Households and small cleaning firms want tall windows, glass doors and mirrors cleaned without ladders or leaning out. The product is a square window cleaning robot. A person sets it on the glass and starts it by hand or by infrared remote. It then crosses the pane by itself, wets and wipes it, and reports its state by light and sound. Panes may be framed or frameless, and the robot must not leave the glass at an open edge.

A fall could injure someone below. The robot must therefore stay on the glass when the mains fails, and its cord must catch it if it does come off. Spray, dirty water and grit are normal. It is a mid-priced product: cost matters, but safety comes first.

The mains adapter and cord already exist. The cord ends in a 5.5 × 2.5 mm barrel plug with an M8 × 0.75 locking ring, 11 mm across, and the fall load comes through that plug.

| Target or limit | Value |
|---|---|
| Volume | 60,000 a year |
| Size, all included | at most 270 × 270 × 95 mm |
| Mass without water | at most 2.4 kg |
| Supply | 24 V, 90 W |
| Water carried | 150 ml |
| Water usable on upright glass, any side up | at least 85 % |
| Climbing speed, full of water | at least 80 mm/s |
| Hold on the pane after a power failure | at least 15 minutes |
| Jerk on the cord after a 1 m fall | 500 N |
| Hand pull to take it off against its full hold | 160 N |
| Lowest frame to be sensed | 8 mm high |
| Unwiped strip along a frame | at most 5 mm |

**Design reasoning**

## What holds it up

With water the robot weighs (2.1 + 0.15) × 9.81 = 22 N. Climbing adds the cloth's drag, for which I allow 10 N, so the drive must give 32 N. Everything then depends on the force that presses it on the glass.

| Choice | Alternative | Why it loses |
|---|---|---|
| Fan drawing through a leaky pad | Sealed cup and vacuum pump | A sliding cloth leaks all the time; a small pump can't keep up |
| Two rubber tracks in windows of the cloth | Two turning round cloths | The cloth that must slip to wipe would also carry the weight |
| Worm and planetary gears | Spur gears | They run back freely when power fails, so they need a mechanical brake |
| Two water outlets and a gravity valve | One outlet at mid-edge | About half the water lies below it when the robot stands on a neighbouring side |
| The same | Weighted hose in the tank | Only 4.6 mm is left between the tank's walls at the ends of the handle's island |

The chamber's seal encloses about 194 × 206 mm with round corners, 0.0386 m². A 62 mm impeller at 27,000 rpm has a tip speed of 88 m/s. With a pressure coefficient of 0.41, 0.41 × 1.2 × 88² gives 3.8 kPa, or 147 N.

On the battery the fan is governed to 20,200 rpm. Pressure falls with speed squared to 2.1 kPa, or 81 N. The pad's and probes' springs carry 12 N of that and the tracks get 69 N. Standing still needs friction of 22/69 = 0.32, and climbing 32/69 = 0.46. On mains climbing needs only 32/135 = 0.24. Rubber scrapers wipe the glass at both ends of each track to help.

Tipping is no threat. The weight at half the robot's height gives 22 × 41 mm = 0.9 N m, against 69 × 35 mm = 2.4 N m from the tracks.

## Tracks that lock themselves

Each track is a bought T5 timing belt, 20 mm wide, with a smooth rubber tread on its back. Its cords take the pull. The wheels have 26 teeth and stand 70 mm apart.

A 385 motor gives 8 mN m at 6,250 rpm. A 25:1 worm stage (53 % efficient) and a 5:1 planetary stage (90 %) make 0.48 N m at 50 rpm. At the belt's 20.7 mm pitch radius that is 23 N and 108 mm/s, against the 16 N needed.

The worm's lead angle is atan(0.7/8.2) = 4.9°, so it locks if friction exceeds 0.08. An efficiency of 53 % means about 0.07 while it runs, so the lock rests on the higher friction at rest and has to be tested. Friction alone is too little to trust above people's heads, because a creeping robot could roll off the lower edge of a frameless pane. So the motor drivers, on battery too, short the motors whenever the tracks stand, and the firmware drives back any creep that the encoders report, at the cost of a little charge. Climbing puts about 8 N of thrust on the worm. A 684 ball bearing at its far end takes it both ways and spares the motor.

The planetary stage sits behind a lid and an O-ring, because the belt's room is wet.

## Finding frames and open edges

Each corner has a 12.5 mm ball on a spring. When the ball has dropped 1 mm, its flag cuts a light beam. The ball's centre is then √(6.25² − 5.25²) = 3.4 mm past the pane's edge, while the tracks are still well on the glass. The drop ends at 2 mm, where the edge meets the ball at 47° and can lift it again on backing up.

The sleeves round these balls reach 121 mm from the centre and down to 1.5 mm above the glass, so they meet low frames first. They hang on two bumpers that slide 3 mm inward and 2 mm sideways. Two return springs ask 5 to 7 N, and friction may bring that to 13 N at a low frame, while the climbing tracks have 46 − 32 = 14 N to spare. Skids under the slider keep a low push from tipping it on its posts.

The cloth reaches 118 mm, which leaves a 3 mm strip at a frame.

## Water from whichever corner is low

The tank fills the top round the handle: 274 cm² × 5.8 mm = 159 ml, less the screw lugs, the strainer and a step round the island, about 154 ml.

Draws lie in two opposite corners, so one is on the bottom edge whichever side is up. Channels under the floor, closed by a welded film, lead to a selector. In it two 7 mm steel balls with a pin between them roll downhill. The upper ball shuts the draw that lies in air, and the pin keeps the lower one open. In water the balls push with 2 × 12.3 mN × cos 45° = 17 mN. A 190 mm head on the stretched 1.9 mm seat hole holds with 5 mN.

One diaphragm pump for each end feeds two nozzles with 0.4 mm orifices, aimed 20° toward the glass.

## The cord's jerk and the hand's pull

The cord's 11 mm ring passes the handle's 11.6 mm hole. The socket's bush stands in a 1.52 mm stainless anchor. Its leg bears on two ribs in the handle's foot, about 41 mm² in all, so 500 N gives 12 MPa even if the anchor's screws took nothing. The top shell's four bosses stand in sockets of the chassis's pillars and pass the jerk in shear: 125 N on 24 mm² each, 5 MPa if shared evenly.

The 160 N pull is 40 N on each of the handle's four screws, and again on each of the four that hold the shell. A shell screw has about 75 mm² of thread surface in its boss, so 0.5 MPa.

## Materials and processes at 60,000 a year

| Pieces | Material | Process | What it asks or gives |
|---|---|---|---|
| Chassis, shells, bumpers, handle, pad plate | ABS | injection moulding | 0.6° draft, walls mostly of 2 to 2.5 mm |
| Track cases, wheels, planet carriers, bumper sliders, nozzles | acetal | injection moulding | runs well, stands water |
| Worm wheel | acetal | moulded, bore drilled, rim hobbed | true running |
| Planets | PA6 | injection moulding | unlike the acetal they mesh with |
| Worm | brass | turning | one chucking |
| Impeller, shroud, fan carrier | PA6-GF30 | injection moulding | stiffness; impeller balanced after welding |
| Tank, film, selector body | copolyester | moulding, die cutting | can be welded and glued clear |
| Seals, scrapers, treads | silicone, EPDM, NBR | rubber moulding | flash kept off sealing faces |
| Tether anchor | stainless 304 | stamping | one bend |
| Gaskets, pad | foam, microfibre | die cutting | flat outlines |

Where mould halves shut on each other along a tall edge, that edge leans 3°. Motors, pumps, bearings, battery, optical gates and fittings are bought.

## Wiring, assembly and service

The main board lies beside the fan. Looms run in two lanes between the fan and the track modules. Those to the top shell have 80 mm to spare, so it can be lifted and then unplugged. The tank stands in a closed tray with gaskets round its ports, which keeps spills off the electronics.

Track modules, fan, pumps, battery and board go into the chassis from above, then the bumpers. Tank and handle are built into the top shell, and four screws from below close the body. The pad plate comes last, on four screws. For washing, the user peels off the pad.

## Check against the brief

| Target | Verdict |
|---|---|
| Size | Met: 246 × 242 × 84 mm with the bumpers aside in opposite ways and the probes down, within 270 × 270 × 95 mm |
| Mass | Met: 2.1 kg, estimated, of 2.4 kg allowed |
| Supply | Missed in peaks, and to be tested: the fan takes 60 W. With both tracks at their 1 A limit, and (16.8 × 0.4 + 2 × 1.5) / 24 = 0.4 A for the charger and the pumps, the sum is 4.9 A against 3.75 A. The firmware reckons the fan's and the tracks' share from their speeds, adds the 0.4 A, and stops the tracks when the sum stays above 3.75 A for half a second. Until then up to 118 W flow: the adapter's maker must confirm that it bears them, or the tracks' limit must come down |
| Water carried | To be tested: about 154 ml as drawn against 150, but the spare 4 ml are only 0.15 mm of height, which moulding and welding can take; if samples hold less, the tank must grow. The top of the tank's lid is 2.2 mm thick for this: at 2.5 mm it would take 274 cm² × 0.3 mm = 8 ml away and leave 146 ml, 4 too few, but the thinner lid is about a third less stiff |
| Usable water | Met on paper: about 5.8 ml stays behind, 96 % usable against 85 %, if the selector's seats shut |
| Climbing speed | To be tested: the drive gives 108 mm/s at 23 N, but wet grip decides |
| Hold | To be tested: the energy lasts 14.8 V × 0.65 Ah / 25 W = 23 minutes from a new, full battery, but its age, cold, wet grip and the worm's locking under vibration decide. The firmware must refuse to start on a low battery |
| Cord, 500 N | To be tested: the stresses above are low, but the pull may be slanted or shared unevenly, and neither the anchor's bending between its ribs nor the joint between handle and top shell is worked out; both must be before release |
| Pull, 160 N | To be tested: the screws are lightly loaded, but the bending of the top shell between handle and pillars is not worked out |
| Frame of 8 mm | To be tested: the beams should be cut after at most 2.6 mm, and the frame reaches the pad after 2.9 mm |
| Unwiped strip | Met along edges: 3 mm of 5 mm allowed; missed in the pane's corners |
| Volume | Not yet shown: the processes suit 60,000 a year, but cavities, machine hours and cost are not yet worked out |
| Open edge | To be tested: the beam is cut with the edge still 109 mm from the centre, but the stopping distance and balls jammed by grit decide |
| Spray and grit | To be tested: the fan's damp exhaust passes through the body, so the boards need a coating, not yet specified |
| Start and report | Provided for: a button that passes the remote's infrared, a lamp and a speaker; range and loudness are untried |

Four weak spots remain:
- The probes take about 20 mm square out of each corner of the wiped area. That misses the 5 mm there, so the probes must shrink or move unless the buyer accepts it.
- While the robot turns and the two draws lie level, about half the water is out of reach. It sprays only on its straight lanes.
- The selector's soft seats must shut under about 9 mN, so they are the first thing to try on samples.
- Balancing the impeller is an extra step on every fan.

design.py (build123d, millimetres) builds the pieces and their assembly, and ends with product, the parts list, where each made piece names the folder of its shop programs. Its other words: bodies: what moves as one, the first standing still; joins: how the copies of a body hold; joints: a tree, each at 0 in the pose drawn; stops: copies that meet at the end of a range; couples: gears, screws, belts and cables; rolls: how it runs on the floor; springs: their two ends; cables: drawn only; order: each copy with the way it comes from, and how far; show: about six seconds of the product at work; along: threaded on before the wire is fixed; bends: pressed aside as the other moves; yearly: how many are made in a year; spec: the ratings, loads, sizes and flows of such a product; drives: what moves each axis; tools: tool points with their payload. Part 1 of 4:

FILE: design.py
"""Square tracked window cleaning robot. The glass is z = 0, the tracks run along y, the button is at +y."""
import math

from build123d import *


WALL, THIN, DRAFT = 2.5, 2, 0.6
SHUT_OFF = 3  # the lean of edges at which the halves of a mould shut on each other
WALL_R, THIN_R, ROOT_R = 1.2, 0.9, 0.6  # inside corners of thick and thin walls, and the roots of ribs and bosses
CUT, CENTRE = Mode.SUBTRACT, [(0, 0)]


def four(x, y):
    return [(x, y), (-x, y), (-x, -y), (x, -y)]


def pair(x, y):
    return [(x, y), (-x, y)]


def opposed(*spots):
    """The places, and the same again after half a turn about the robot's centre."""
    return [*spots, *[(-x, -y) for x, y in spots]]


def polar(r, degrees):
    return r * math.cos(math.radians(degrees)), r * math.sin(math.radians(degrees))


def lean(height, angle=DRAFT):
    return abs(height) * math.tan(math.radians(angle))


# Thread-forming screws, 2.9 and 2.2
PILOT, BORE, BOSS = 2.3, 3.2, 6
PILOT_S, BORE_S, BOSS_S = 1.75, 2.5, 4.6
PILOT_HARD = 1.85  # for the 2.2 screw in copolyester and filled nylon

# Pad and pad plate
PLATE, PAD_T = 118, 5
PLATE_TOP = PAD_T + WALL
PLATE_DROP, PLATE_LIFT = 1, 1.5  # float
NOTCH, NOTCH_R = 101, 9.5
HANGERS = four(95, 95)
CUP_TOP, HANGER_Z, TOWER_Z = 14.8, 12, 21.5
TAPE_T, TAPE_Y, TAPE_L, TAPE_W = 1, 103, 190, 16.5
MID_TAPES, MID_TAPE_L, MID_TAPE_W = pair(29.5, 0), 135, 8
INTAKE_W, INTAKE_L, INTAKE_Z = 48, 164, 8.5
HOLE_D, HOLE_STEP, HOLE_ROWS = 5, 5.6, 9
LEAK_HOLE, LEAK_HEAD, LEAK_ANGLE = (61.7, 77.8), (85, 85.5), 40
SCRAPER_Y, SCRAPER_L, SCRAPER_LUG = 71.7, 36, 9.5
SEAL_W, SEAL_L, SEAL_R, SEAL_GROOVE = 180, 192, 30, 1.1

# Tracks; a module's own axes are X along the track, Y up from the axles and Z outboard
TRACK_X, WHEELBASE, BELT_W = 58, 70, 20
WELL_W, WELL_L, WELL_R, WELL_Z = 36.4, 134.4, 9.2, 4
WINDOW_W, WINDOW_L = 23.8, 104.5
SCRAPERS = four(TRACK_X, SCRAPER_Y)
AXLE_Z, AXLE = 23.5, WHEELBASE / 2
COG, WHEEL_TEETH, BELT_TEETH = 5, 26, 54  # tooth form T5
WHEEL_R, WHEEL_EDGE, FLANGE_R = COG * WHEEL_TEETH / math.tau, BELT_W / 2 + 0.3, AXLE_Z - 1.2
FLANGE_T, SPIGOT_D = 1.2, 37
GEAR_M, SUN, PLANET, RING, PLANET_Z = 0.6, 12, 18, 48, 5.9
WORM_M, WORM_D, WORM_L, WORM_TEETH = 0.7, 8.2, 16, 25
WORM_LEAD, WORM_BORE, WORM_FROM = math.pi * WORM_M, 2.25, 3.2  # pressed on the 2.3 shaft of a 385 motor, 3.2 from its face
ORBIT = GEAR_M * (SUN + PLANET) / 2
WORM_Y, WORM_Z = (WORM_M * WORM_TEETH + WORM_D) / 2, 34.5
PLANETARY = 1 + RING / SUN
CASE_R, CASE_IN, CASE_FOOT, CASE_FLANGE = 26.5, 13, -9.5, 19.2
CASE_OUT, CASE_SPARE, CASE_MOUTH = CASE_IN + WALL, 0.8, 118
CASE_SCREWS, CASE_TIE = pair(58.3, 20), (0, -3)
BOX_END, BOX_TOP, BOX_R, BOX_WALL = 51.2, 19.8, 11.3, 1.3  # the worm's chamber
COVER_SCREWS, COVER_TOP, COVER_SEAT = [(54, 3), (AXLE, 22.6)], 47.5, CASE_FLANGE + 1
MOTOR_X, MOTOR_PLATE, MOTOR_SCREWS = 22, 2.6, 8
BEARING_BORE, BEARING_D, BEARING_W, BEARING_X = 4, 9, 4, 43  # ball bearing 684, at the worm's far end
CLIP_GROOVE, CLIP_T = 3.2, 0.6  # retaining washer DIN 6799
LUG_X, LUG_Z, LUG_Y = 72.5, 9, -2.5
PIN_D, PIN_L, PIN_END, SQUARE, SQUARE_R, PLANET_PIN = 3, 62, -17.5, 7, 0.8, 4.2
SHAFT_IDLER, TAKE_UP = 6, (-0.6, 1.2)  # the idler's shaft, and how far it slides to tension the belt
RING_Z, CARRIER_FACE, LID_D, LID_T, NECK, DRIVE_WEB = 5.6, 3, 31, 1.5, 10.2, -0.4  # the planetary stage
LID_TOP = CARRIER_FACE - 0.1

# Chassis
FLOOR_Z, FLOOR_TOP = 10, 13
CHASSIS_X, CHASSIS_Y, END_TOP, SIDE_TOP, SIDE_Y, PILLAR_TOP, PILLAR_SEAT = 112, 112.5, 24, 51, 84, 50, 47
DUCT_W, DUCT_L, DUCT_Z = 54, 170, 15
DUCT_TOP = DUCT_Z + WALL
PILLARS = opposed((105.6, 58), (105.6, -30))
MODULE_SCREWS = opposed(*[(TRACK_X + z, x) for z, x in four(LUG_Z, LUG_X)])
PLATE_STOPS = four(104, 82)
BOARD_Z, BOARD_T = 28, 1.6
BOARD_OUTLINE = [(-38, 44), (38, 44), (38, 64), (72, 64), (72, 87.5), (-72, 87.5), (-72, 64), (-38, 64)]
BOARD_SCREWS = pair(34, 48.5) + pair(68, 83.5)
BATTERY, BATTERY_Y, FOAM_T, CUSHION_T = (58, 31, 22), -61.5, 1.5, 1  # the foam as cut and as squeezed
BATTERY_TOP = DUCT_TOP + CUSHION_T + BATTERY[2]
STRAP_SCREWS, STRAP_Z, CROSSING_Y = pair(34.5, BATTERY_Y), 37.5, -64.2
PUMP_X, PUMP_Y = 92.5, -47
CRADLE_SCREWS, CRADLE_Z = [(-6, 14), (-5.5, -27)], 22
SPEAKER_AT, TAP_AT, TAP_TOP = (97, 72), (-33.5, 40), 19

# Main switch and service port
SWITCH_Y, SWITCH_X, SWITCH_TRAVEL, PORT_X = 70.4, -3.5, 4, 14
POCKET_W, POCKET_L, POCKET_Z, POCKET_TOP = 39, 13.4, 6, 20.5
SWITCH_SCREWS = pair(23.5, SWITCH_Y)

# Fan
FAN_R, FAN_WELL_TOP, IMPELLER_R, EYE_R, BLADES = 36, 30.5, 31, 14, 11
SHROUD_Z, SHROUD_RISE, DISC_Z, HUB_Z = 23, 3, 29.5, 25
PILOT_RING, PILOT_Z = (22, 25), 23.9  # the groove in the shroud that centres it on the blades
CARRIER_Z, CARRIER_TOP, CAGE_TOP, SPOKES, FAN_BOARD_Z, LANE_X = 32, 42, 53.3, 10, 37.5, 29.7
SHAFT_END, FAN_FLAT, WASHER_T = HUB_Z - 5.5, 1.6, 0.5
CARRIER_SCREWS = four(24, 36.5)
FAN_SCREWS = [polar(17.5, a) for a in (30, 150, 270)]

# Bumpers; the one at +y is drawn
SHELL, SKIRT_Z, DECK_Z, SEAM = 118.5, 9.2, 59, 1.2
BUMPER_END, PANEL_END = 68.6, 63.6
END_RIB, END_RELIEF = 1.8, 0.6  # the ribs behind the ends of the panels and bumpers, and how far a bumper's starts within its wall
POST, POST_R, POST_Z, BULGE_Z = 112.5, 8.5, 13.5, 48
BEZEL_X, BEZEL_Z, BEZEL_W, BEZEL_H = 51, 39.5, 47, 28
CUP_W, CUP_H, CUP_DEPTH = 38.6, 20.6, 12.5
BUMP_IN, BUMP_SIDE = 3, 2  # travel
SLIDER_Y, SLIDER_Z = 92, 29
SLIDER_TOP = SLIDER_Z + WALL
GUIDE_X, GUIDE_Y, HANG_Y, CENTRING_Y, GUIDE_D = 80, 97.5, 110.3, 111.5, 5.2
RETURN_X, RETURN_Y, RETURN_Z, RETURN_L = 22, 91, 26.3, 12
CENTRING_Z, SPRING_ROOM = 33, 4.9
FRONT_GATE, FRONT_GATE_Z, SIDE_GATE_X = (62, 103), 19, 25
FRONT_VANE_L, FRONT_VANE_BACK = 5.5, 4.4  # a slider's vane, and its middle behind the gate's screw
SLIDER_X, SKID_X, SKID_Y, SKID_W, SKID_L, SKID_PLAY = 88.5, 87.3, 112, 1.7, 5, 0.1  # the slider's ends, and the skids under them
HOSE_Y, HOSE_D, TEE_X, TEE_STEM, TEE_TILT = 99.6, 3.5, -18, 15, 15
HOSE_Z = BEZEL_Z - lean(SHELL - HOSE_Y)
LEG_WIDTHS, LEG_Y, LEG_CATCH, ELBOW_Z = {1: 1.8, -1: 2.8}, 3.4, -CUP_DEPTH - 2.1, -18.6  # the nozzle's snap legs, unequal so that it fits one way up
BEZEL_KEY = 7  # two ribs under the cup, so that the bezel fits one way up
GATE_W, GATE_BEAM = 7.4, 5.6  # an optical gate's board, and its beam above the seat

# Edge probes; a probe's own X points inward along the diagonal
BALL_D, PROBE_DROP, PROBE_LIFT = 12.5, 2, 1  # after this drop the pane's edge meets the ball on a ramp of 47 degrees
SLEEVE_TOP, SLEEVE_EAR, TABLE_X, TABLE_END, EDGE_GATE = 32, (12.4, 11), 9.5, 20.5, 17
GATE_FLAT = BALL_D / 2 - 0.6  # a flat inside the sleeve, on which the mark of the plunger's gate stands clear
NECK_X, FLAG_Z = POST_R + 0.05, SLEEVE_TOP + PROBE_DROP
FLAG_H, STUD_D, VANE_Z = 7.5, 2.6, GATE_BEAM - PROBE_DROP / 2  # the beam is cut at half the drop

# Top shell and tank
RIM, RIM_FOOT, RIM_TOP, TANK, TANK_R = 112, 59.4, 63, 100.6, 9.2
SHELL_Z, TANK_Z = 50.5, 53
WATER_Z, LID_Z = TANK_Z + THIN, RIM_TOP - 2.2  # under a lid of 2.5 the tank would hold 4 ml too little
OPENING_W, OPENING_L = 62, 184
ISLAND_W, ISLAND_L, ISLAND_WALL, ISLAND_Z, SEAM_Z, LIP_Z = 61.2, 183.2, 1.5, 59.5, 60.3, 61
EXHAUST_R, EXHAUST_W, EXHAUST_L, EXHAUST_ANGLES = 28, 1.2, 3.6, (5, 16, 27)
TROUGH_W, TROUGH_FROM, TROUGH_TO = 55.2, -52.5, 42
CORNER_LUGS = four(93.5, 93.5)
DRAWS = CORNER_LUGS[::2]  # the water leaves under two opposite lugs, so that one lies at the bottom whichever side is down
TANK_INNER_SCREWS, TANK_OUTER_SCREWS = pair(36, 0), four(95.6, 32.5) + CORNER_LUGS[1::2]
TANK_SCREWS = TANK_OUTER_SCREWS + TANK_INNER_SCREWS
TANK_BORE, TANK_HEAD_ROOM, TANK_SLIDE = 2.7, 4.9, 0.4  # the outer screws stand in slots that reach so far in and out, for the two mouldings' shrinkage
TANK_LUGS = pair(36, 57) + pair(36, -60.5) + four(25.3, 85.5)
FILL_X, NECK_D, NECK_FOOT, NECK_TOP, PLUG_D = 80, 20, 58.2, 71.5, 31
OUTLET_X, OUTLET_Z, OUTLET_D, MESH_Z, CAP_D, CAP_PEGS = -80, 48.5, 6.4, 56.2, 16.5, opposed((4.5, 4.5))
DRAW_FROM, DRAW_W, DRAW_TOP = 2, 5.6, WATER_Z + 2.5  # a draw's mouth, outward of its lug's centre
FILM_T, CHANNEL_W, CHANNEL_TOP, CHANNEL_BEND_X, RISER_Y, RISER_D = 0.25, 3, WATER_Z - 1, 40, -5.7, 2  # the channels under the tank's floor
FILM_TOP = TANK_Z + FILM_T
TANK_SCREW_Z = FILM_TOP - THIN
ELECTRODES = [(-94, -42), (-94, -49.5)]
PORTS, PORT_W, PORT_L, PORT_BAND = [(OUTLET_X, 0), (-92.5, -45.75)], 9, 14, 3  # the only openings under the tank
VENT_X, VALVE_D, RIDGE_W, RIDGE_H = -2.6, 4.5, 0.6, 0.4

# Selector, the gravity valve between the two draws; its own X is its bore, along their diagonal
SELECTOR_L, SELECTOR_W, SELECTOR_ROOM = 26.8, 10, 0.6
SELECTOR_AT, SELECTOR_Z = Pos(-87, -83.5) * Rot(Z=45), TANK_Z - SELECTOR_W / 2
SELECTOR_PORTS, SELECTOR_PEGS = [(x, 0) for x in (6, 0, -6)], opposed((10, -3.1))
SELECTOR_BALL, SELECTOR_BORE, SELECTOR_PIN, SELECTOR_PLUG_D, SELECTOR_PLUG_T = 7, 7.2, 8, 7.8, 1.5
SEAT_FOOT, SEAT_FACE, SEAT_T, SEAT_HOLE, SEAT_SPIGOT = 2, 3.7, 0.5, 1.8, 5

# Handle
HANDLE_W, HANDLE_L, HANDLE_Z, HANDLE_TOP, DISH = 44, 176, 76.5, 82, 2.6
FOOT_D, FOOT_Y, BELLY_Z, KEEL_W, REAR_FOOT_FROM = 37.5, 66.25, 71, 16, 39
FOOT_FLOOR = ISLAND_Z + THIN
BUTTON_Y, BUTTON_D, LIGHT_Y, LIGHT_L, LIGHT_W = 64, 30.5, 35, 12, 2.6
SOCKET_Z, SOCKET_HOLE, BUSH_THREAD, BUSH_FLAT, THREAD_L = 69, 11.6, 8, 3.5, 10.5  # the hole takes the ring of an M8 x 0.75 locking plug, 11 across
ANCHOR_Y, ANCHOR_T, ANCHOR_W, ANCHOR_L, ANCHOR_H, ANCHOR_R, CLINCH_HOLE = -78.5, 1.52, 21, 12.5, 15, 1, 4.2
SOCKET_Y, ANCHOR_Z, ANCHOR_SLIDE = ANCHOR_Y + ANCHOR_T, ISLAND_Z + 1.3, 5.5
ANCHOR_SCREWS, FOOT_SCREWS = pair(6, -70.7), [(0, 55), (0, 76)]
GRIP_SCREWS = [*pair(8, 47.5), (0, -52.6)]
WIRE_HOLES, KEY_BOARD_Z, WIRE_PITCH = [(0, -61.5), (11, 63)], 68.5, 3.6
LAMP_Y = LIGHT_Y + 8.6
KEY_TOP, BUTTON_CATCH, COVER_CEILING = KEY_BOARD_Z + BOARD_T + 7.3, 15.25, HANDLE_TOP - DISH - 1.8
BUTTON_FOOT, COVER_RISE = KEY_TOP - 1.2, 1.6


# ---------------------------------------------------------------- sketches and features

def rect(w, l, r=0, at=((0, 0),), angle=0):
    with BuildSketch() as sketch:
        with Locations(*at):
            RectangleRounded(w, l, r, rotation=angle) if r else Rectangle(w, l, rotation=angle)
    return sketch.sketch


def span(x0, x1, y0, y1, r=0):
    return rect(abs(x1 - x0), abs(y1 - y0), r, [((x0 + x1) / 2, (y0 + y1) / 2)])


def disc(d, at=((0, 0),)):
    with BuildSketch() as sketch:
        with Locations(*at):
            Circle(d / 2)
    return sketch.sketch


def oval(w, l, at=((0, 0),)):
    """Round-ended, w along x and l along y."""
    with BuildSketch() as sketch:
        with Locations(*at):
            SlotOverall(max(w, l), min(w, l), rotation=90 * (l > w))
    return sketch.sketch


def bars(w, lines):
    """Round-ended bars, each from one point to another."""
    with BuildSketch() as sketch:
        for a, b in lines:
            SlotCenterPoint(((a[0] + b[0]) / 2, (a[1] + b[1]) / 2), b, w)
    return sketch.sketch


def figure(points, r=0):
    """A closed outline; r rounds every corner, a point's third number that one."""
    with BuildSketch() as sketch:
        with BuildLine():
            Polyline(*[point[:2] for point in points], close=True)
        make_face()
        if r:
            fillet(sketch.vertices(), r)
        for x, y, radius in (point for point in points if len(point) > 2):
            fillet(sketch.vertices().sort_by_distance((x, y, 0))[0], radius)
    return sketch.sketch


def windows(inner, outer, count, spoke, r):
    """The openings between spokes that run from one diameter to another, with corners of r."""
    with BuildSketch() as sketch:
        add(disc(outer) - disc(inner))
        with PolarLocations(outer / 2, count):
            Rectangle(outer, spoke, mode=CUT)
        fillet(sketch.vertices(), r)
    return sketch.sketch


def prism(sketch, z0, z1, mode=Mode.ADD):
    extrude(Pos(Z=z0) * sketch, z1 - z0, dir=(0, 0, 1), mode=mode)


def tapered(face, height, angle, root, tip):
    """A face drawn up from z = 0. With a root, it stands on a thin foot that sinks into the wall under it."""
    solid = Solid.extrude_taper(face, (0, 0, height), angle)
    if tip:
        solid = solid.fillet(tip, solid.faces().sort_by(Axis.Z)[-1].edges())
    if root:
        solid = solid.fuse(Solid.extrude(Face(face.outer_wire().offset_2d(root + 0.05, Kind.INTERSECTION)), (0, 0, -0.2))).solid()
        solid = solid.fillet(root, solid.faces().filter_by(Plane.XY).sort_by(Axis.Z)[1].inner_wires()[0].edges())
    return solid


def drafted(sketch, z0, z1, mode=Mode.ADD, angle=DRAFT, root=0, tip=0):
    """Extrudes a sketch from z0 to z1, narrowing toward z1 by the mould's draft. root: the fillet to the face that it stands on; tip: the radius round its far end."""
    solids = [tapered(f if f.normal_at().Z > 0 else -f, abs(z1 - z0), angle, root, tip) for f in sketch.faces()]
    return add([Pos(Z=z0) * (s if z1 > z0 else s.mirror(Plane.XY)) for s in solids], mode=mode)


def blend(sections, mode=Mode.ADD, ruled=True):
    """Lofts through (sketch, z) pairs."""
    loft([Pos(Z=z) * sketch for sketch, z in sections], ruled=ruled, mode=mode)


def turned(profile, mode=Mode.ADD, at=(0, 0)):
    """Revolves (r, z) corners about an upright axis."""
    revolve(Pos(*at) * Rot(X=90) * figure(profile), Axis((*at, 0), (0, 0, 1)), mode=mode)


def across(sketch, plane, start, end, mode=Mode.ADD):
    """Extrudes a sketch that lies on another plane."""
    extrude(plane.offset(start) * sketch, end - start, dir=plane.z_dir, mode=mode)


def lead_in(d, at, z, inward, size=0.4):
    """Chamfers the mouths, at z, of holes that run inward (+1 or -1) from there."""
    for spot in at:
        turned([(0, z), (d / 2 + size, z), (d / 2 - 0.1, z + inward * (size + 0.1)), (0, z + inward * (size + 0.1))], CUT, spot)


def screw_boss(at, z0, z1, depth, small=False, d=None, pilot=None, root=0):
    """Bosses from z0 to their tips at z1, with pilot holes for thread-forming screws."""
    drafted(disc((d or (BOSS_S if small else BOSS)) + 2 * lean(z1 - z0), at), z0, z1, root=root)
    pilot, inward = pilot or (PILOT_S if small else PILOT), math.copysign(1, z0 - z1)
    drafted(disc(pilot, at), z1, z1 + inward * depth, CUT)
    lead_in(pilot, at, z1, inward, 0.3)


def pegs(d, at, z0, z1):
    """Round pegs with a lead-in at z1."""
    back = math.copysign(0.4, z0 - z1)
    for spot in at:
        turned([(0, z0), (d / 2, z0), (d / 2, z1 + back), (d / 2 - 0.4, z1), (0, z1)], at=spot)


def forks(xs, y, z0, z):
    """Open clips, standing on z0, for a hose that runs along x at the height z."""
    drafted(rect(2, HOSE_D + 2.7, 0, [(x, y) for x in xs]), z0, z + 1.6)
    for x in xs:
        across(oval(HOSE_D + 0.1, 10, [(y, z + 5 - HOSE_D / 2 - 0.05)]), Plane.YZ, x - 1.1, x + 1.1, CUT)


def ribbed(d):
    """A seat for a round part of d: 0.05 tight all round, with six crush ribs that are 0.2 tight."""
    return disc(d - 0.05) - disc(1.6, [polar(d / 2 + 0.7, a) for a in range(0, 360, 60)])


def gear(m, teeth, tip=1.0, root=1.25, backlash=0.08, angle=0):
    """Involute teeth of 20 degrees; the first points along the angle."""
    pitch, pressure = m * teeth / 2, math.radians(20)
    base, top, foot = pitch * math.cos(pressure), pitch + tip * m, pitch - root * m
    involute = lambda a: math.tan(a) - a
    half = lambda r: math.degrees((math.pi * m / 2 - backlash) / (2 * pitch) + involute(pressure) - involute(math.acos(min(base / r, 1))))
    start = max(base, foot)
    flank = [start, (start + top) / 2, top]
    with BuildSketch() as sketch:
        with BuildLine():
            for k in range(teeth):
                mid = angle + 360 * k / teeth
                for side in (-1, 1):
                    ThreePointArc(*[polar(r, mid + side * half(r)) for r in flank])
                    if foot < base:
                        Line(polar(foot, mid + side * half(base)), polar(base, mid + side * half(base)))
                Line(polar(top, mid - half(top)), polar(top, mid + half(top)))
                Line(polar(foot, mid + half(start)), polar(foot, mid + 360 / teeth - half(start)))
        make_face()
    return sketch.sketch


# ---------------------------------------------------------------- top shell, tank and handle

def wall_rib(w, l, at, angle=0):
    """A rib that runs l along -y from a wall at the origin, with round roots."""
    half = [(w / 2, -l), (w / 2, 0, THIN_R), (w / 2 + THIN_R + 0.3, 0), (w / 2 + THIN_R + 0.3, 1.2)]
    return Pos(*at) * Rot(Z=angle) * figure(half + [(-x, *rest) for x, *rest in half[::-1]])


def feet(inset):
    """The handle's two feet: the round one holds the socket, the long one the button."""
    far = FOOT_Y + FOOT_D / 2
    return disc(FOOT_D - 2 * inset, [(0, -FOOT_Y)]) + oval(FOOT_D - 2 * inset, far - REAR_FOOT_FROM - 2 * inset, [(0, (far + REAR_FOOT_FROM) / 2)])


def wire_slots():
    """The handle's looms pass with their plugs on."""
    return rect(14, 8.6, 1, WIRE_HOLES[:1]) + rect(7, 15, 1, WIRE_HOLES[1:])


def island_inside():
    return oval(ISLAND_W - 2 * ISLAND_WALL, ISLAND_L - 2 * ISLAND_WALL)


def shell_room(mode=Mode.ADD):
    """The inside of the skirt that the side panels and the bumpers form."""
    drafted(rect(2 * (SHELL - WALL), 2 * (SHELL - WALL), 6), SKIRT_Z, DECK_Z - WALL, mode, tip=WALL_R)


def panel_flank():
    """What lies outside the leaning edge of a side panel's end ribs, seen along y."""
    return figure([(SHELL - WALL, SKIRT_Z), (140, SKIRT_Z), (140, RIM_FOOT), (RIM, RIM_FOOT), (RIM, DECK_Z - SEAM)])


def tank_slots(w):
    """Two round holes locate the tank; the slots of its other screws point at the centre."""
    ends = lambda spot: [tuple(spot + spot.normalized() * way * TANK_SLIDE)[:2] for way in (-1, 1)]
    return disc(w, TANK_INNER_SCREWS) + bars(w, [ends(Vector(spot)) for spot in TANK_OUTER_SCREWS])


def trough_opening(mode=Mode.ADD):
    drafted(island_inside() & span(-40, 40, TROUGH_FROM - 0.3, TROUGH_TO + 0.3), SHELL_Z, LIP_Z, mode)


def make_top_shell():
    well, under = 2 * TANK + 1.2, RIM_FOOT
    with BuildPart() as shell:
        blend([(rect(2 * RIM - 2 * inset, 2 * RIM - 2 * inset, 20 - 0.8 * inset), z) for inset, z in ((0, under + 1.4), (1.2, 62), (4.5, 62.75), (9.5, RIM_TOP))], ruled=False)
        prism(rect(2 * RIM, 2 * RIM, 20), under, under + 1.4)
        drafted(rect(well + 2 * WALL, well + 2 * WALL, TANK_R + 3), under, SHELL_Z, root=WALL_R)
        drafted(rect(well, well, TANK_R + 0.6), RIM_TOP, TANK_Z, CUT, tip=ROOT_R)
        with BuildPart(mode=Mode.PRIVATE) as panel:
            drafted(span(RIM - 4, SHELL, -PANEL_END - 0.3, PANEL_END + 0.3), SKIRT_Z, under)
            with BuildPart(mode=CUT):
                shell_room()
                with BuildPart(mode=CUT):  # a rib with a leaning edge behind each end
                    drafted(rect(20, 10, 0, [(RIM, s * (PANEL_END - END_RIB + 4.6)) for s in (1, -1)]), under, SKIRT_Z)
                    across(panel_flank(), Plane.XZ, -80, 80, Mode.INTERSECT)
            drafted(rect(14, 1.6, 0, [(RIM - 2.3, y) for y in (-45, -15, 15, 45)]), under, SHELL_Z + 1)  # gussets
            prism(span(RIM, 130, -80, 80), DECK_Z, under, CUT)
            fillet(panel.edges().filter_by(Axis.Y).group_by(Axis.Z)[-2].sort_by(Axis.X)[-1], 1.2)
            prism(span(RIM, RIM + SEAM, -80, 80), DECK_Z - SEAM, DECK_Z, CUT)  # seam beside the rim
        add([panel.part, Rot(Z=180) * panel.part])
        # the island that the handle stands on; its wall runs all round, so that the tank's well is a closed tray
        drafted(oval(ISLAND_W, ISLAND_L), TANK_Z, LIP_Z, root=(OPENING_W - ISLAND_W) / 2)
        blend([(oval(ISLAND_W - 8, ISLAND_L - 8), LIP_Z), (oval(ISLAND_W - 16, ISLAND_L - 11), SEAM_Z)], CUT)
        prism(feet(0), ISLAND_Z, LIP_Z, CUT)
        drafted(island_inside(), SHELL_Z, ISLAND_Z - WALL, CUT, tip=THIN_R)
        trough_opening(CUT)
        for angle in EXHAUST_ANGLES:
            x, y = polar(EXHAUST_R, angle)
            for turn in (1, -1):
                drafted(rect(EXHAUST_W, EXHAUST_L, 0, opposed((x, turn * (y + (ISLAND_L - ISLAND_W) / 2))), turn * angle), LIP_Z, ISLAND_Z - WALL - THIN_R, CUT)
        # fastenings, ways for wires and water, and room for the track motors
        screw_boss(PILLARS, under, PILLAR_SEAT, 12)
        prism(tank_slots(TANK_BORE), SHELL_Z, TANK_Z, CUT)
        prism(tank_slots(TANK_HEAD_ROOM), SHELL_Z, TANK_SCREW_Z, CUT)
        prism(disc(3.4, ANCHOR_SCREWS + FOOT_SCREWS) + wire_slots(), SHELL_Z, LIP_Z, CUT)
        prism(oval(PORT_W, PORT_L, PORTS), SHELL_Z, TANK_Z, CUT)
        prism(oval(PORT_W + 2 * PORT_BAND + 0.4, PORT_L + 2 * PORT_BAND + 0.4, PORTS), TANK_Z - CUSHION_T, TANK_Z, CUT)
        prism(rect(8, 46, 1, pair(TRACK_X + WORM_Z, 0)), SHELL_Z, SHELL_Z + 0.6, CUT)
        # a closed pocket for the selector
        pocket = lambda grow: SELECTOR_AT * rect(SELECTOR_L + 2 * grow, SELECTOR_W + 2 * grow, WALL_R + grow - SELECTOR_ROOM)
        bottom = TANK_Z - SELECTOR_W - SELECTOR_ROOM
        drafted(pocket(SELECTOR_ROOM + THIN), SHELL_Z, bottom - THIN, root=THIN_R, tip=THIN_R + THIN)
        drafted(pocket(SELECTOR_ROOM), TANK_Z, bottom, CUT, tip=THIN_R)
    return shell.part


def port_gasket_outline():
    return oval(PORT_W + 2 * PORT_BAND, PORT_L + 2 * PORT_BAND) - oval(PORT_W, PORT_L)


def make_port_gasket():
    with BuildPart() as gasket:  # keeps spilt fluid in the tank's well
        prism(port_gasket_outline(), 0, FOAM_T)
    return gasket.part


def make_trough():
    middle, length, tab = (TROUGH_FROM + TROUGH_TO) / 2, TROUGH_TO - TROUGH_FROM, ISLAND_Z - WALL
    bowl = lambda *sections: [(rect(w, l, r, [(0, middle + 1.2)]), z) for w, l, r, z in sections]
    with BuildPart() as trough:
        drafted(rect(TROUGH_W, length, 0, [(0, middle)]), tab, SEAM_Z)
        blend(bowl((53, 83, 12, tab), (45.6, 75.6, 10.8, 54.7), (31.6, 59.6, 7.8, 53.7)))
        for y0, y1, w in ((TROUGH_FROM + 4, ANCHOR_SCREWS[0][1] - 5, 22), (TROUGH_TO - 4, FOOT_SCREWS[1][1] + 5, 11)):  # tongues under the handle's screws
            prism(span(-w / 2, w / 2, y0, y1, 2), tab - THIN, tab)
        blend(bowl((56, 84, 12, SEAM_Z), (44, 74, 10, 57.2), (30, 58, 7, 56.2)), CUT)
        prism(feet(0), ISLAND_Z, SEAM_Z, CUT)
        prism(disc(3.4, ANCHOR_SCREWS + FOOT_SCREWS) + wire_slots(), tab - THIN, tab, CUT)
    return trough.part


def over_selector(spots):
    """Places on the selector, as they lie on the tank."""
    return [tuple((SELECTOR_AT * Pos(*spot)).position)[:2] for spot in spots]


def past_draws(distance):
    """The places so far from the two draws' lugs toward their corners."""
    return opposed(tuple(Vector(DRAWS[0]) + Vector(polar(distance, 45)))[:2])


def channels():
    """From each draw to its end of the selector, and from the selector's middle past the level pins to the strainer."""
    far, middle, near = over_selector(SELECTOR_PORTS)
    (x, y), neck = ELECTRODES[0], -(TANK + OPENING_L / 2) / 2
    mouths = past_draws(DRAW_FROM)
    runs = ([mouths[0], DRAWS[0], (CHANNEL_BEND_X, neck), (far[0] + far[1] - neck, neck), far], [mouths[1], DRAWS[1], near],
            [middle, (x, middle[0] + middle[1] - x), (x, y), (OUTLET_X, y + OUTLET_X - x), (OUTLET_X, RISER_Y - 0.4)])
    return bars(CHANNEL_W, [leg for run in runs for leg in zip(run, run[1:])]) + bars(2 * CHANNEL_W, [ELECTRODES])


def draw_mouths(mode=Mode.ADD):
    """A tunnel through the foot of each draw's lug, along the lid's wall."""
    inner = TANK - THIN + 0.05
    drafted(rect(DRAW_W, DRAW_W, 0, past_draws(DRAW_FROM + DRAW_W / 2), 45) & rect(2 * inner, 2 * inner, TANK_R - THIN + 0.2), FILM_TOP, DRAW_TOP, mode, SHUT_OFF)


def make_tank_floor():
    inner = TANK - THIN - 0.15
    with BuildPart() as floor:
        prism(rect(2 * TANK, 2 * TANK, TANK_R) - oval(OPENING_W, OPENING_L), FILM_TOP, WATER_Z)
        lugs = []
        for x, y in TANK_SCREWS + TANK_LUGS + DRAWS:  # each lug runs to the lid's wall, which it locates
            way = Vector(x, y if abs(y) > 90 else 0) if abs(x) > 90 else Vector(-x, math.copysign(max(abs(y) - (OPENING_L - OPENING_W) / 2, 0), -y))
            lugs.append(((x, y), tuple(Vector(x, y) + way.normalized() * 6)[:2]))
        room = rect(2 * inner, 2 * inner, TANK_R - THIN) - oval(OPENING_W + 2 * THIN + 0.3, OPENING_L + 2 * THIN + 0.3)
        with BuildPart() as plinth:  # round the island
            blend([(oval(OPENING_W + 18, OPENING_L + 12.4), WATER_Z), (oval(OPENING_W + 14, OPENING_L + 9), WATER_Z + 0.7)])
            prism(room, WATER_Z, LID_Z, Mode.INTERSECT)
        drafted(bars(5.2, lugs) & room, WATER_Z, 59.3, angle=2)
        prism(disc(PILOT_HARD, TANK_SCREWS + TANK_LUGS + DRAWS), FILM_TOP, FILM_TOP + 5, CUT)
        prism(disc(1.7, [(OUTLET_X + x, y) for x, y in CAP_PEGS]), WATER_Z, WATER_Z + 0.9)  # locate the strainer's cap
        prism(disc(OUTLET_D, [(OUTLET_X, 0)]), TANK_Z, WATER_Z, CUT)  # outlet
        (x, y0), (_, y1) = ELECTRODES
        prism(rect(8, 11.5, 2, [(x, (y0 + y1) / 2)]), WATER_Z, WATER_Z + 1.2)
        prism(disc(2.2, ELECTRODES), TANK_Z, WATER_Z + 1.2, CUT)  # the pins are potted in epoxy, which coats their tips too: they feel only the channel
        # the water's way from the draws up into the strainer's cap, and pegs for the film and the selector
        prism(channels(), FILM_TOP, CHANNEL_TOP, CUT)
        draw_mouths(CUT)
        prism(disc(RISER_D, [(OUTLET_X, RISER_Y)]), CHANNEL_TOP, WATER_Z, CUT)
        pegs(1.7, over_selector(SELECTOR_PEGS), FILM_TOP, TANK_Z - 0.9)
    return floor.part


def film_outline():
    holes = disc(3, TANK_SCREWS + over_selector(SELECTOR_PORTS)) + disc(2.1, ELECTRODES + over_selector(SELECTOR_PEGS)) + disc(OUTLET_D + 0.2, [(OUTLET_X, 0)])
    return rect(2 * TANK - 0.4, 2 * TANK - 0.4, TANK_R) - oval(OPENING_W + 0.4, OPENING_L + 0.4) - holes


def make_channel_film():
    """Closes the channels: it is clear, and laser-welded to the floor along both their sides and round each hole."""
    with BuildPart() as film:
        prism(film_outline(), 0, FILM_T)
    return film.part


def selector_bore(side, mode=Mode.ADD):
    """One half of it: the pin's guide, the seat's dished spigot, the ball's room and the plug's recess."""
    end, bore, spigot, tip = SELECTOR_L / 2, SELECTOR_BORE / 2, SEAT_SPIGOT / 2, SEAT_FACE - SEAT_T
    back, mouth, hole = end - SELECTOR_PLUG_T, SELECTOR_PLUG_D / 2 + 0.1, SEAT_HOLE / 2
    half = [(0, 0), (0, hole), (tip - 0.4, hole), (tip - 0.4, 1.4), (tip, spigot - 0.5), (tip, spigot), (SEAT_FOOT, spigot), (SEAT_FOOT, bore - 0.05), (back, bore + 0.05),
            (back, mouth), (end - 0.3, mouth), (end, mouth + 0.3), (end, 0)]
    revolve(figure([(side * x, r) for x, r in half]), Axis.X, mode=mode)


def make_selector_body():
    """Two balls with a pin between them roll downhill: the upper one shuts the draw that lies in air, and keeps the lower one off its seat."""
    r = SELECTOR_W / 2
    with BuildPart() as body:
        for section in (disc(SELECTOR_W) & span(-r, r, -r, 0), figure([(r, 0), (r - lean(r, 1), r), (lean(r, 1) - r, r), (-r, 0)])):
            across(section, Plane.YZ, -SELECTOR_L / 2, SELECTOR_L / 2)
        for side in (1, -1):
            selector_bore(side, CUT)
        prism(disc(2.5, SELECTOR_PORTS[::2]) + disc(1.6, SELECTOR_PORTS[1:2]), 0, r, CUT)
        prism(disc(1.9, SELECTOR_PEGS), r - 1, r, CUT)
    return body.part


def make_selector_seat():
    """A soft cap on the body's spigot; its thin face gives to the ball. Drawn free; its skirt is squeezed by 20 %."""
    inner, outer, under = SEAT_SPIGOT / 2 - 0.15, SELECTOR_BORE / 2 + 0.1, SEAT_FACE - SEAT_T
    with BuildPart() as seat:
        turned([(inner, SEAT_FOOT + 0.2), (outer, SEAT_FOOT + 0.2), (outer, SEAT_FACE), (SEAT_HOLE / 2, SEAT_FACE), (SEAT_HOLE / 2, under), (inner, under)])
    return seat.part


def make_selector_plug():
    with BuildPart() as plug:
        prism(disc(SELECTOR_PLUG_D), 0, SELECTOR_PLUG_T)
    return plug.part


def weld_rims(corners):
    """A section of (across, up) corners, swept along the middle of the lid's two rims."""
    section = lambda x: Plane.XZ * figure([(x + u, WATER_Z + v) for u, v in corners])
    with BuildPart() as rims:
        sweep(section(TANK - THIN / 2), rect(2 * TANK - THIN, 2 * TANK - THIN, TANK_R - THIN / 2).wire())
        sweep(section((OPENING_W + THIN) / 2), oval(OPENING_W + THIN, OPENING_L + THIN).wire())
    return rims.part


def tank_lid_blank():
    """The lid as moulded: each rim has an energy director between two flash traps, which its melt fills in the ultrasonic weld."""
    half = RIDGE_W / 2
    with BuildPart() as blank:
        add(make_tank_lid())
        add(weld_rims([(-half, 0), (half, 0), (0, -RIDGE_H)]))
        for side in (1, -1):
            add(weld_rims([(side * half, 0), (side * (half + RIDGE_H), 0), (side * (half + RIDGE_H / 2), half)]), mode=CUT)
    return blank.part


def neck_bore(mode=Mode.ADD):
    drafted(disc(NECK_D + 0.2, [(FILL_X, 0)]), NECK_TOP, NECK_FOOT, mode)


def make_tank_lid():
    fill = [(FILL_X, 0)]
    with BuildPart() as lid:
        drafted(rect(2 * TANK, 2 * TANK, TANK_R), WATER_Z, RIM_TOP)
        drafted(rect(2 * TANK - 2 * THIN, 2 * TANK - 2 * THIN, TANK_R - THIN), WATER_Z, LID_Z, CUT)
        drafted(oval(OPENING_W + 2 * THIN + 0.1, OPENING_L + 2 * THIN + 0.1), LID_Z, WATER_Z)
        drafted(oval(OPENING_W + 0.2, OPENING_L + 0.2), RIM_TOP, WATER_Z, CUT)
        chamfer(lid.faces().sort_by(Axis.Z)[-1].edges(), 0.7)
        drafted(disc(NECK_D + 5, fill), RIM_TOP, NECK_TOP)
        prism(disc(NECK_D + 3.6, fill) - rect(2, 30, 0, fill), LID_Z, NECK_FOOT)  # slotted up to the ceiling: the air leaves as the tank fills
        prism(oval(15, 35, fill) - rect(1, 36, 0, fill), RIM_TOP, RIM_TOP + 1.2)  # slit ears at the neck's foot
        neck_bore(CUT)
    return lid.part


def make_fill_plug():
    with BuildPart() as plug:
        with BuildSketch() as cap:
            Circle(PLUG_D / 2)
            with Locations((14.3, 0)):
                Circle(4.5)  # pull tab
            fillet(cap.vertices().filter_by(lambda v: abs(v.Y) > 1), 3)
        prism(cap.sketch, 0, WALL)
        fillet(plug.faces().sort_by(Axis.Z)[-1].edges(), 0.8)
        turned([(7.6, 0), (NECK_D / 2 + 0.55, 0), (NECK_D / 2 + 0.55, -5.5), (9.2, -7), (7.8, -7)])  # drawn free; the neck squeezes it by 16 %
        with BuildSketch() as drop:
            with BuildLine():
                ThreePointArc((0.8, 2.8), (-3.4, 0), (0.8, -2.8))
                Polyline((0.8, -2.8), (6.4, 0), (0.8, 2.8))
            make_face()
        prism(drop.sketch, WALL - 0.7, WALL, CUT)
        vent = [(VENT_X, 0)]  # air follows the water in through a duckbill valve
        drafted(disc(VALVE_D + 3, vent), 0, -3)
        prism(disc(VALVE_D - 0.4, vent), -3, 0, CUT)
        prism(disc(1, vent), 0, WALL, CUT)
    return plug.part


def make_strainer_cap():
    with BuildPart() as cap:
        prism(disc(CAP_D), 0, 2)
        with BuildSketch() as head:
            RegularPolygon(6, 6, major_radius=False, rotation=30)
        drafted(head.sketch, 2, LID_Z - WATER_Z - 0.3)
        drafted(disc(9), 0, 3.3, CUT)
        prism(oval(RISER_D, RISER_D - 2 * RISER_Y) + disc(1.9, CAP_PEGS), 0, 1, CUT)  # the way in from the channel, and holes for the pegs; the rim is glued tight all round
    return cap.part


def make_outlet_grommet():
    """Seals the tee in the tank's floor and holds the mesh; both pull out from below. Drawn free; squeezed by 22 %."""
    waist = OUTLET_D / 2 + 0.3
    with BuildPart() as grommet:
        turned([(0.95, TANK_Z - 1.6), (waist + 0.7, TANK_Z - 1.6), (waist + 0.7, TANK_Z), (waist, TANK_Z), (waist, WATER_Z), (waist + 0.3, WATER_Z), (waist + 0.3, WATER_Z + 0.5),
                (3, MESH_Z + 1), (1.9, MESH_Z + 1), (1.9, MESH_Z + 0.3), (2.15, MESH_Z + 0.3), (2.15, MESH_Z), (1.6, MESH_Z), (0.95, MESH_Z - 0.5)])
    return grommet.part


def socket_hole(mode=Mode.ADD):
    across(disc(SOCKET_HOLE, [(0, SOCKET_Z)]), Plane.XZ, 1.5 - ANCHOR_Y, 110, mode)

def make_handle_base():
    flange, lip, keel_end = HANDLE_Z - 1.5, HANDLE_Z + 1.2, REAR_FOOT_FROM + FOOT_D / 2
    keel = lambda *half: figure([*half, *[(-x, z) for x, z in half[::-1]]])
    with BuildPart() as base:
        prism(oval(HANDLE_W - 1.6, HANDLE_L - 1.6), flange, HANDLE_Z)
        prism(oval(HANDLE_W - 4.4, HANDLE_L - 4.4), HANDLE_Z, lip)  # lip in the cover
        drafted(feet(-0.1), flange, ISLAND_Z, angle=1.3)
        across(keel((FOOT_D / 2 - 0.3, flange), (KEEL_W / 2, BELLY_Z)), Plane.XZ, -keel_end, FOOT_Y)  # the fingers pull on its slopes
        # hollows, two ribs that take the anchor's pull, seats and fastenings
        across(keel((16.3, lip), (16.2, HANDLE_Z), (KEEL_W / 2 - 1, BELLY_Z + THIN)), Plane.XZ, -keel_end, FOOT_Y, CUT)
        drafted(feet(THIN - 0.05), lip, FOOT_FLOOR, CUT, angle=1, tip=THIN_R)
        prism(span(-ANCHOR_W / 2 - 0.2, ANCHOR_W / 2 + 0.2, ANCHOR_Y + 0.3, ANCHOR_Y + ANCHOR_L + ANCHOR_SLIDE + 0.3), ANCHOR_Z, FOOT_FLOOR, CUT)
        drafted(rect(2, 3.4, 0, pair(SOCKET_HOLE / 2 + 1.5, ANCHOR_Y + lean(ANCHOR_T) - 1.7)), FOOT_FLOOR, flange)
        socket_hole(CUT)
        drafted(disc(BOSS + 0.2, FOOT_SCREWS), FOOT_FLOOR, KEY_BOARD_Z, root=ROOT_R)
        drafted(disc(PILOT, FOOT_SCREWS), ISLAND_Z, KEY_BOARD_Z, CUT)
        drafted(disc(8.8, GRIP_SCREWS), FOOT_FLOOR, KEY_BOARD_Z)
        drafted(disc(5.2, GRIP_SCREWS), ISLAND_Z, KEY_BOARD_Z - 1.5, CUT)
        prism(disc(BORE_S, GRIP_SCREWS), ISLAND_Z, KEY_BOARD_Z, CUT)
        prism(disc(3.4, ANCHOR_SCREWS) + wire_slots(), ISLAND_Z, FOOT_FLOOR, CUT)
    return base.part


def dish(z):
    """Cuts the shallow hollow of the handle's top, whose rim is at z."""
    half, straight = HANDLE_W / 2 - 3.2, (HANDLE_L - HANDLE_W) / 2
    with BuildSketch(Plane.XZ) as section:
        with BuildLine():
            RadiusArc((0, z - DISH), (half, z), -(half ** 2 + DISH ** 2) / (2 * DISH))
            Polyline((half, z), (half, z + 1), (0, z + 1), (0, z - DISH))
        make_face()
    for y in (-straight, straight):
        revolve(Pos(Y=y) * section.sketch, Axis((0, y, 0), (0, 0, 1)), 180 if y > 0 else -180, mode=CUT)
    extrude(section.sketch + section.sketch.mirror(Plane.YZ), straight, dir=(0, 1, 0), both=True, mode=CUT)


def make_handle_cover():
    ceiling = COVER_CEILING
    with BuildPart() as cover:
        drafted(oval(HANDLE_W + 0.2, HANDLE_L + 0.2), HANDLE_Z, HANDLE_TOP)
        fillet(cover.faces().sort_by(Axis.Z)[-1].edges(), 2.6)
        dish(HANDLE_TOP)
        prism(oval(HANDLE_W - 4, HANDLE_L - 4), HANDLE_Z, ceiling, CUT)
        prism(oval(HANDLE_W - 4, HANDLE_L - 4) - oval(25, HANDLE_L - 19), ceiling, ceiling + COVER_RISE, CUT)
        screw_boss(GRIP_SCREWS[:2], ceiling, KEY_BOARD_Z + BOARD_T, 7.5, small=True)
        screw_boss(GRIP_SCREWS[2:], ceiling, KEY_BOARD_Z, 9, small=True)
        prism(disc(BUTTON_D + 0.5, [(0, BUTTON_Y)]) + oval(LIGHT_W + 0.1, LIGHT_L + 0.1, [(0, LIGHT_Y)]), ceiling, HANDLE_TOP, CUT)
    return cover.part


def make_button():
    head, top = KEY_TOP, HANDLE_TOP - 1.8
    with BuildPart() as button:
        turned([(0, top - 0.7), (BUTTON_D / 2 - 0.5, top), (BUTTON_D / 2, top - 0.4), (BUTTON_D / 2 + 0.05, BUTTON_FOOT), (BUTTON_D / 2 - 1.6, BUTTON_FOOT), (BUTTON_D / 2 - 1.6, head + 0.4), (0, head + 0.4)])
        # catches 0.35 under the cover: a press at the rim pivots on the far one
        prism(rect(5, 2.4, 0, [(0, -BUTTON_CATCH)]), BUTTON_FOOT, COVER_CEILING - 0.35)
        prism(rect(5, 2.4, 0, [(0, BUTTON_CATCH)]) + rect(2.4, 5, 0, pair(BUTTON_CATCH, 0)), BUTTON_FOOT, COVER_CEILING + COVER_RISE - 0.35)
        prism(disc(6), head + 0.4, head - 2.4)
        prism(rect(2.32, 2.32), head - 2.4, head, CUT)  # grips the switch's square head
    return button.part


def make_light_guide():
    ceiling = COVER_CEILING
    with BuildPart() as guide:
        prism(oval(LIGHT_W, LIGHT_L), ceiling, HANDLE_TOP - DISH)
        prism(span(-3, 3, -LIGHT_L / 2 - 1.5, 10.5, 1.5), ceiling - 1.4, ceiling)
        drafted(rect(3, 3, 0, [(0, LAMP_Y - LIGHT_Y)]), ceiling - 1.4, 72)  # leg down to the lamp
    return guide.part


# ---------------------------------------------------------------- bumpers, nozzles and edge probes

def sleeve_ears():
    """Where the two ears of the probe at +x +y lie."""
    along, side = SLEEVE_EAR
    return [(POST - (along + s * side) / math.sqrt(2), POST - (along - s * side) / math.sqrt(2)) for s in (1, -1)]


def corner_post(side, centre, r, wall):
    """A round post that stands out of the corner between two walls and flows into both."""
    with BuildSketch() as post:
        add(span(98, wall, 98, wall) - span(centre, 130, centre, 130) + disc(2 * r, [(centre, centre)]))
        fillet(post.vertices().filter_by(lambda v: 100 < min(v.X, v.Y) < centre), 7)
    return Rot(Z=0 if side > 0 else 90) * post.sketch


def sleeve_notches(mode=Mode.ADD):
    drafted(rect(30, 30, 0, pair(POST + 5, POST + 5)), SKIRT_Z, POST_Z, mode, SHUT_OFF)


def bumper_mouth():
    """The room between the leaning edges of a bumper's two end ribs, seen along y."""
    foot, ceiling = SHELL - WALL + END_RELIEF, DECK_Z - WALL
    head = foot - lean(ceiling - SKIRT_Z, SHUT_OFF)
    return figure([(foot, SKIRT_Z), (head, ceiling), (-head, ceiling), (-foot, SKIRT_Z)])


def bezel_windows(mode=Mode.ADD):
    notches = [spot for x in (BEZEL_KEY, -BEZEL_KEY) for spot in pair(BEZEL_X + x, BEZEL_Z - CUP_H / 2)]
    across(oval(CUP_W + 0.3, CUP_H + 0.3, pair(BEZEL_X, BEZEL_Z)) + rect(2, 3, 0, notches), Plane.XZ, -SHELL - 20, WALL + 1.5 - SHELL, mode)


def make_bumper():
    ceiling = DECK_Z - WALL
    taper = lean(BULGE_Z - POST_Z)
    with BuildPart() as bumper:
        drafted(rect(2 * SHELL, 2 * SHELL, 8.5), SKIRT_Z, DECK_Z)
        fillet(bumper.faces().sort_by(Axis.Z)[-1].edges(), 1.2)
        for x in (1, -1):
            blend([(corner_post(x, POST, POST_R, SHELL - 0.2), POST_Z), (corner_post(x, POST, POST_R - taper, SHELL - 0.2 - taper), BULGE_Z), (corner_post(x, 109.8, 7.3, 116.3), DECK_Z - 1.5)])
        shell_room(CUT)
        for x in (1, -1):
            blend([(disc(12.4, [(x * POST, POST)]), POST_Z), (disc(12.4 - 2 * taper, [(x * POST, POST)]), BULGE_Z), (disc(10, [(x * 109.8, 109.8)]), ceiling - 0.5)], CUT)
        # a rib with a leaning edge behind each end; it clears the chassis by 0.8 when the bumper is pushed aside
        drafted(rect(5, 10, 0, pair(SHELL - 3.5, BUMPER_END + END_RIB - 4.6)), ceiling, SKIRT_Z + 6)
        across(bumper_mouth(), Plane.XZ, -BUMPER_END - END_RIB - 1, 0, CUT)
        prism(rect(214, 215, 10), ceiling, DECK_Z, CUT)
        drafted(span(-130, 130, -130, BUMPER_END + 0.3), DECK_Z, SKIRT_Z, CUT)
        sleeve_notches(CUT)
        bezel_windows(CUT)
        # bosses for the probes and the slider, vane for the side gates, and two blades with lead-ins that straddle the centring spring
        ears = [spot for x, y in sleeve_ears() for spot in pair(x, y)]
        (x0, y0), (x1, y1) = sleeve_ears()
        wall = SHELL - WALL - lean(ceiling - SKIRT_Z) + 0.1
        for s in (1, -1):
            drafted(wall_rib(2.2, wall - y0 - 1.4, (s * x0, wall)) + wall_rib(2.2, wall - x1 - 1.4, (s * wall, y1), -90 * s), ceiling, SLEEVE_TOP)
            drafted(wall_rib(2.2, wall - HANG_Y - 1.7, (s * GUIDE_X, wall)), ceiling, SLIDER_TOP + 0.1)
        screw_boss(ears, ceiling, SLEEVE_TOP, 12, small=True, d=4.4)
        hangers = pair(GUIDE_X, HANG_Y)
        drafted(disc(BOSS + 0.6, hangers), ceiling, SLIDER_TOP + 0.1)
        pegs(GUIDE_D, hangers, SLIDER_TOP + 0.1, SLIDER_Z - 0.1)
        drafted(disc(PILOT, hangers), SLIDER_Z - 0.1, ceiling - 6, CUT)
        roof, end, tip = CENTRING_Z + SPRING_ROOM / 2 + 0.1, RETURN_L / 2, SLIDER_Z + 0.4
        drafted(rect(32.4, 1.7, 0, [(0, CENTRING_Y)]) + [wall_rib(1.7, wall - CENTRING_Y, spot) for spot in pair(end + 1.5, wall)], ceiling, roof)
        drafted(rect(3.5, 1.7, 0, pair(end + 1.5, CENTRING_Y)), ceiling, tip)
        across(figure([(end, tip + 1.3), (end + 0.7, tip), (-end - 0.7, tip), (-end, tip + 1.3)]), Plane.XZ, -CENTRING_Y - 1, 1 - CENTRING_Y, CUT)
    return bumper.part


def make_bezel():
    """Its own z points out of the bumper, whose face is z = 0."""
    with BuildPart() as bezel:
        blend([(oval(BEZEL_W, BEZEL_H), 0), (oval(BEZEL_W - 0.2, BEZEL_H - 0.2), 1), (oval(CUP_W + 1, CUP_H + 1), 2.8)])
        drafted(oval(CUP_W, CUP_H), 0, -CUP_DEPTH)
        drafted(oval(CUP_W - 3, CUP_H - 3), 2.8, THIN - CUP_DEPTH, CUT, tip=THIN_R)
        chamfer(bezel.faces().sort_by(Axis.Z)[-1].inner_wires()[0].edges(), 0.6)
        for side in (1, -1):  # snap barbs
            across(figure([(side * y, z) for y, z in ((CUP_H / 2 - 0.5, -WALL - 0.1), (CUP_H / 2 + 0.6, -WALL - 0.1), (CUP_H / 2 + 0.6, -WALL - 0.6), (CUP_H / 2 - 0.5, -6))]), Plane.YZ, -3, 3)
        drafted(rect(1.6, 2.4, 0, pair(BEZEL_KEY, -CUP_H / 2)), 0, -WALL - 1)
        prism(rect(LEG_WIDTHS[-1] + 3.3, 2 * LEG_Y + 3.2, 1), LEG_CATCH + 0.1, -CUP_DEPTH)  # slot that holds and aims the nozzle
        for side, reach in ((1, 0), (-1, 1.6)):
            prism(span(-LEG_WIDTHS[side] / 2 - 0.15, LEG_WIDTHS[side] / 2 + 0.15, reach, side * (LEG_Y + 0.05)), LEG_CATCH, 0, CUT)
    return bezel.part


NOZZLE_D, NOZZLE_TIP, NOZZLE_BORE, ORIFICE, SPRAY_ANGLE = 7.6, -2, 4.7, 0.4, 20
SWIRL_Z, SWIRL_L, SWIRL_D, SWIRL_SLOT, SWIRL_FLAT, SEAL_LENGTH = NOZZLE_TIP - 1.4, 2.4, 1.6, 0.6, NOZZLE_BORE / 2 - 0.6, 4.5
AIM = Location((0, 0, SWIRL_Z), (SPRAY_ANGLE, 0, 0))  # at the glass


def nozzle_body():
    seat, bore = THIN - CUP_DEPTH, NOZZLE_BORE / 2
    turned([(bore + 0.08, seat), (NOZZLE_D / 2, seat), (NOZZLE_D / 2 - 0.1, NOZZLE_TIP - 1.2), (2.2, NOZZLE_TIP), (0, NOZZLE_TIP), (0, SWIRL_Z), (bore, SWIRL_Z), (bore, SWIRL_Z - SWIRL_L)])
    with Locations(AIM * Pos(Z=3.1)):
        Sphere(2.2, mode=CUT)  # the dish round the orifice
    leg = [(LEG_Y - 0.9, seat), (LEG_Y, seat), (LEG_Y, LEG_CATCH), (LEG_Y + 0.45, LEG_CATCH), (LEG_Y + 0.45, LEG_CATCH - 0.3), (LEG_Y - 0.2, LEG_CATCH - 1.4), (LEG_Y - 0.85, LEG_CATCH - 1.4)]
    for side, w in LEG_WIDTHS.items():  # snap legs
        across(figure([(side * y, z) for y, z in leg]), Plane.YZ, -w / 2, w / 2)


def make_nozzle():
    with BuildPart() as nozzle:
        nozzle_body()
        with Locations(AIM):
            Cylinder(ORIFICE / 2, 4, mode=CUT)
    return nozzle.part


def make_swirl_core():
    """The water passes its two flats and enters the chamber by two tangential grooves; it leaves the orifice as a cone of mist of about 60 degrees."""
    back, r = SWIRL_Z - SWIRL_L, SWIRL_D / 2
    with BuildPart() as core:
        prism(disc(NOZZLE_BORE + 0.06), back, SWIRL_Z)
        chamfer(core.edges().group_by(Axis.Z)[-1], 0.2)
        prism(rect(2, 6, 0, pair(SWIRL_FLAT + 1, 0)), back, SWIRL_Z, CUT)
        prism(disc(SWIRL_D) + rect(3, 0.4, 0, opposed((1.5, r - 0.2))), SWIRL_Z - 0.4, SWIRL_Z, CUT)
        prism(rect(6, 1.2), back, back + SWIRL_SLOT, CUT)
    return core.part


def make_probe_sleeve():
    ring, (along, side) = POST_Z - 0.3, SLEEVE_EAR
    ears = [(along, side), (along, -side)]
    with BuildPart() as sleeve:
        drafted(disc(2 * POST_R), ring, 1.5, angle=1)
        fillet(sleeve.faces().sort_by(Axis.Z)[0].edges(), 0.8)
        # spigot, neck and the table for the gate
        drafted(disc(12), ring, SLEEVE_TOP, angle=1.2)
        blend([(span(3, x, -w, w), z) for x, w, z in ((NECK_X, 1.9, ring), (TABLE_X + 0.3, 1.6, SLEEVE_TOP))])
        across(figure([(NECK_X, SLEEVE_TOP - 5.4), (TABLE_X + 3, SLEEVE_TOP - WALL), (NECK_X, SLEEVE_TOP - WALL)]), Plane.XZ, -1.2, 1.2)
        prism(figure([(TABLE_X, -14.2), (15, -14.2), (TABLE_END, -4), (TABLE_END, 4), (15, 14.2), (TABLE_X, 14.2)], 2), SLEEVE_TOP - WALL, SLEEVE_TOP)
        prism(disc(BOSS_S, [(EDGE_GATE, 0)]), SLEEVE_TOP - WALL, SLEEVE_TOP - 5.4)
        prism(rect(2.6, 1.2, 0, [(11.2, s * (GATE_W / 2 + 0.7)) for s in (1, -1)]), SLEEVE_TOP, SLEEVE_TOP + 1.5)
        drafted(disc(10.6), SLEEVE_TOP, FLAG_Z + FLAG_H - 0.5)  # slotted collar that keeps the vane in line with the gate
        drafted(disc(7.2) + span(0, 5.8, -1.05, 1.05), FLAG_Z + FLAG_H - 0.5, SLEEVE_TOP, CUT)
        drafted(disc(BALL_D + 0.6), 1.5, 10 + PROBE_LIFT, CUT, angle=1)
        drafted(disc(8), 10 + PROBE_LIFT, SLEEVE_TOP - WALL, CUT, angle=1.2)
        prism(disc(3.8) + disc(BORE_S, ears) + disc(PILOT_S, [(EDGE_GATE, 0)]), SLEEVE_TOP - 6, SLEEVE_TOP, CUT)
    return sleeve.part


def plunger_body():
    r = BALL_D / 2
    with BuildPart(mode=Mode.PRIVATE) as ball:
        with Locations((0, 0, r)):
            Sphere(r, arc_size2=0, align=(Align.CENTER, Align.CENTER, Align.MAX))
    add(ball.part)
    turned([(0, r), (r, r), (r - 0.05, 10), (0, 10)])
    across(figure([(GATE_FLAT, r), (GATE_FLAT - lean(r), 2 * r), (r + 1, 2 * r), (r + 1, 0), (GATE_FLAT - lean(r), 0)]), Plane.XZ, -r, r, CUT)
    drafted(disc(7.6), 10, 3.2, CUT)  # the spring's pocket
    turned([(0, 3.2), (2, 3.2), (1.68, FLAG_Z), (STUD_D / 2, FLAG_Z), (STUD_D / 2, FLAG_Z + FLAG_H), (0, FLAG_Z + FLAG_H)])


def make_probe_plunger():
    top = FLAG_Z + FLAG_H
    with BuildPart() as plunger:
        plunger_body()
        turned([(0, top), (2.5, top), (2.5, top + 0.5), (1.6, top + 1.3), (0, top + 1.3)])  # head, staked over the flag
    return plunger.part


# ---------------------------------------------------------------- underside

def plate_outline():
    reach = 2 * (PLATE - NOTCH)
    return rect(2 * PLATE, 2 * PLATE) - rect(reach + 20, reach + 20, NOTCH_R, four(PLATE + 10, PLATE + 10))


def leak_heads(length, width):
    (x, y), (dx, dy) = LEAK_HEAD, polar((length - width) / 2, -LEAK_ANGLE)
    return bars(width, zip(four(x - dx, y - dy), four(x + dx, y + dy)))


def edge_tape(grow=0):
    return rect(TAPE_L + 2 * grow, TAPE_W + 2 * grow, 0, [(0, TAPE_Y)]) - disc(16 - 2 * grow, HANGERS[:2])
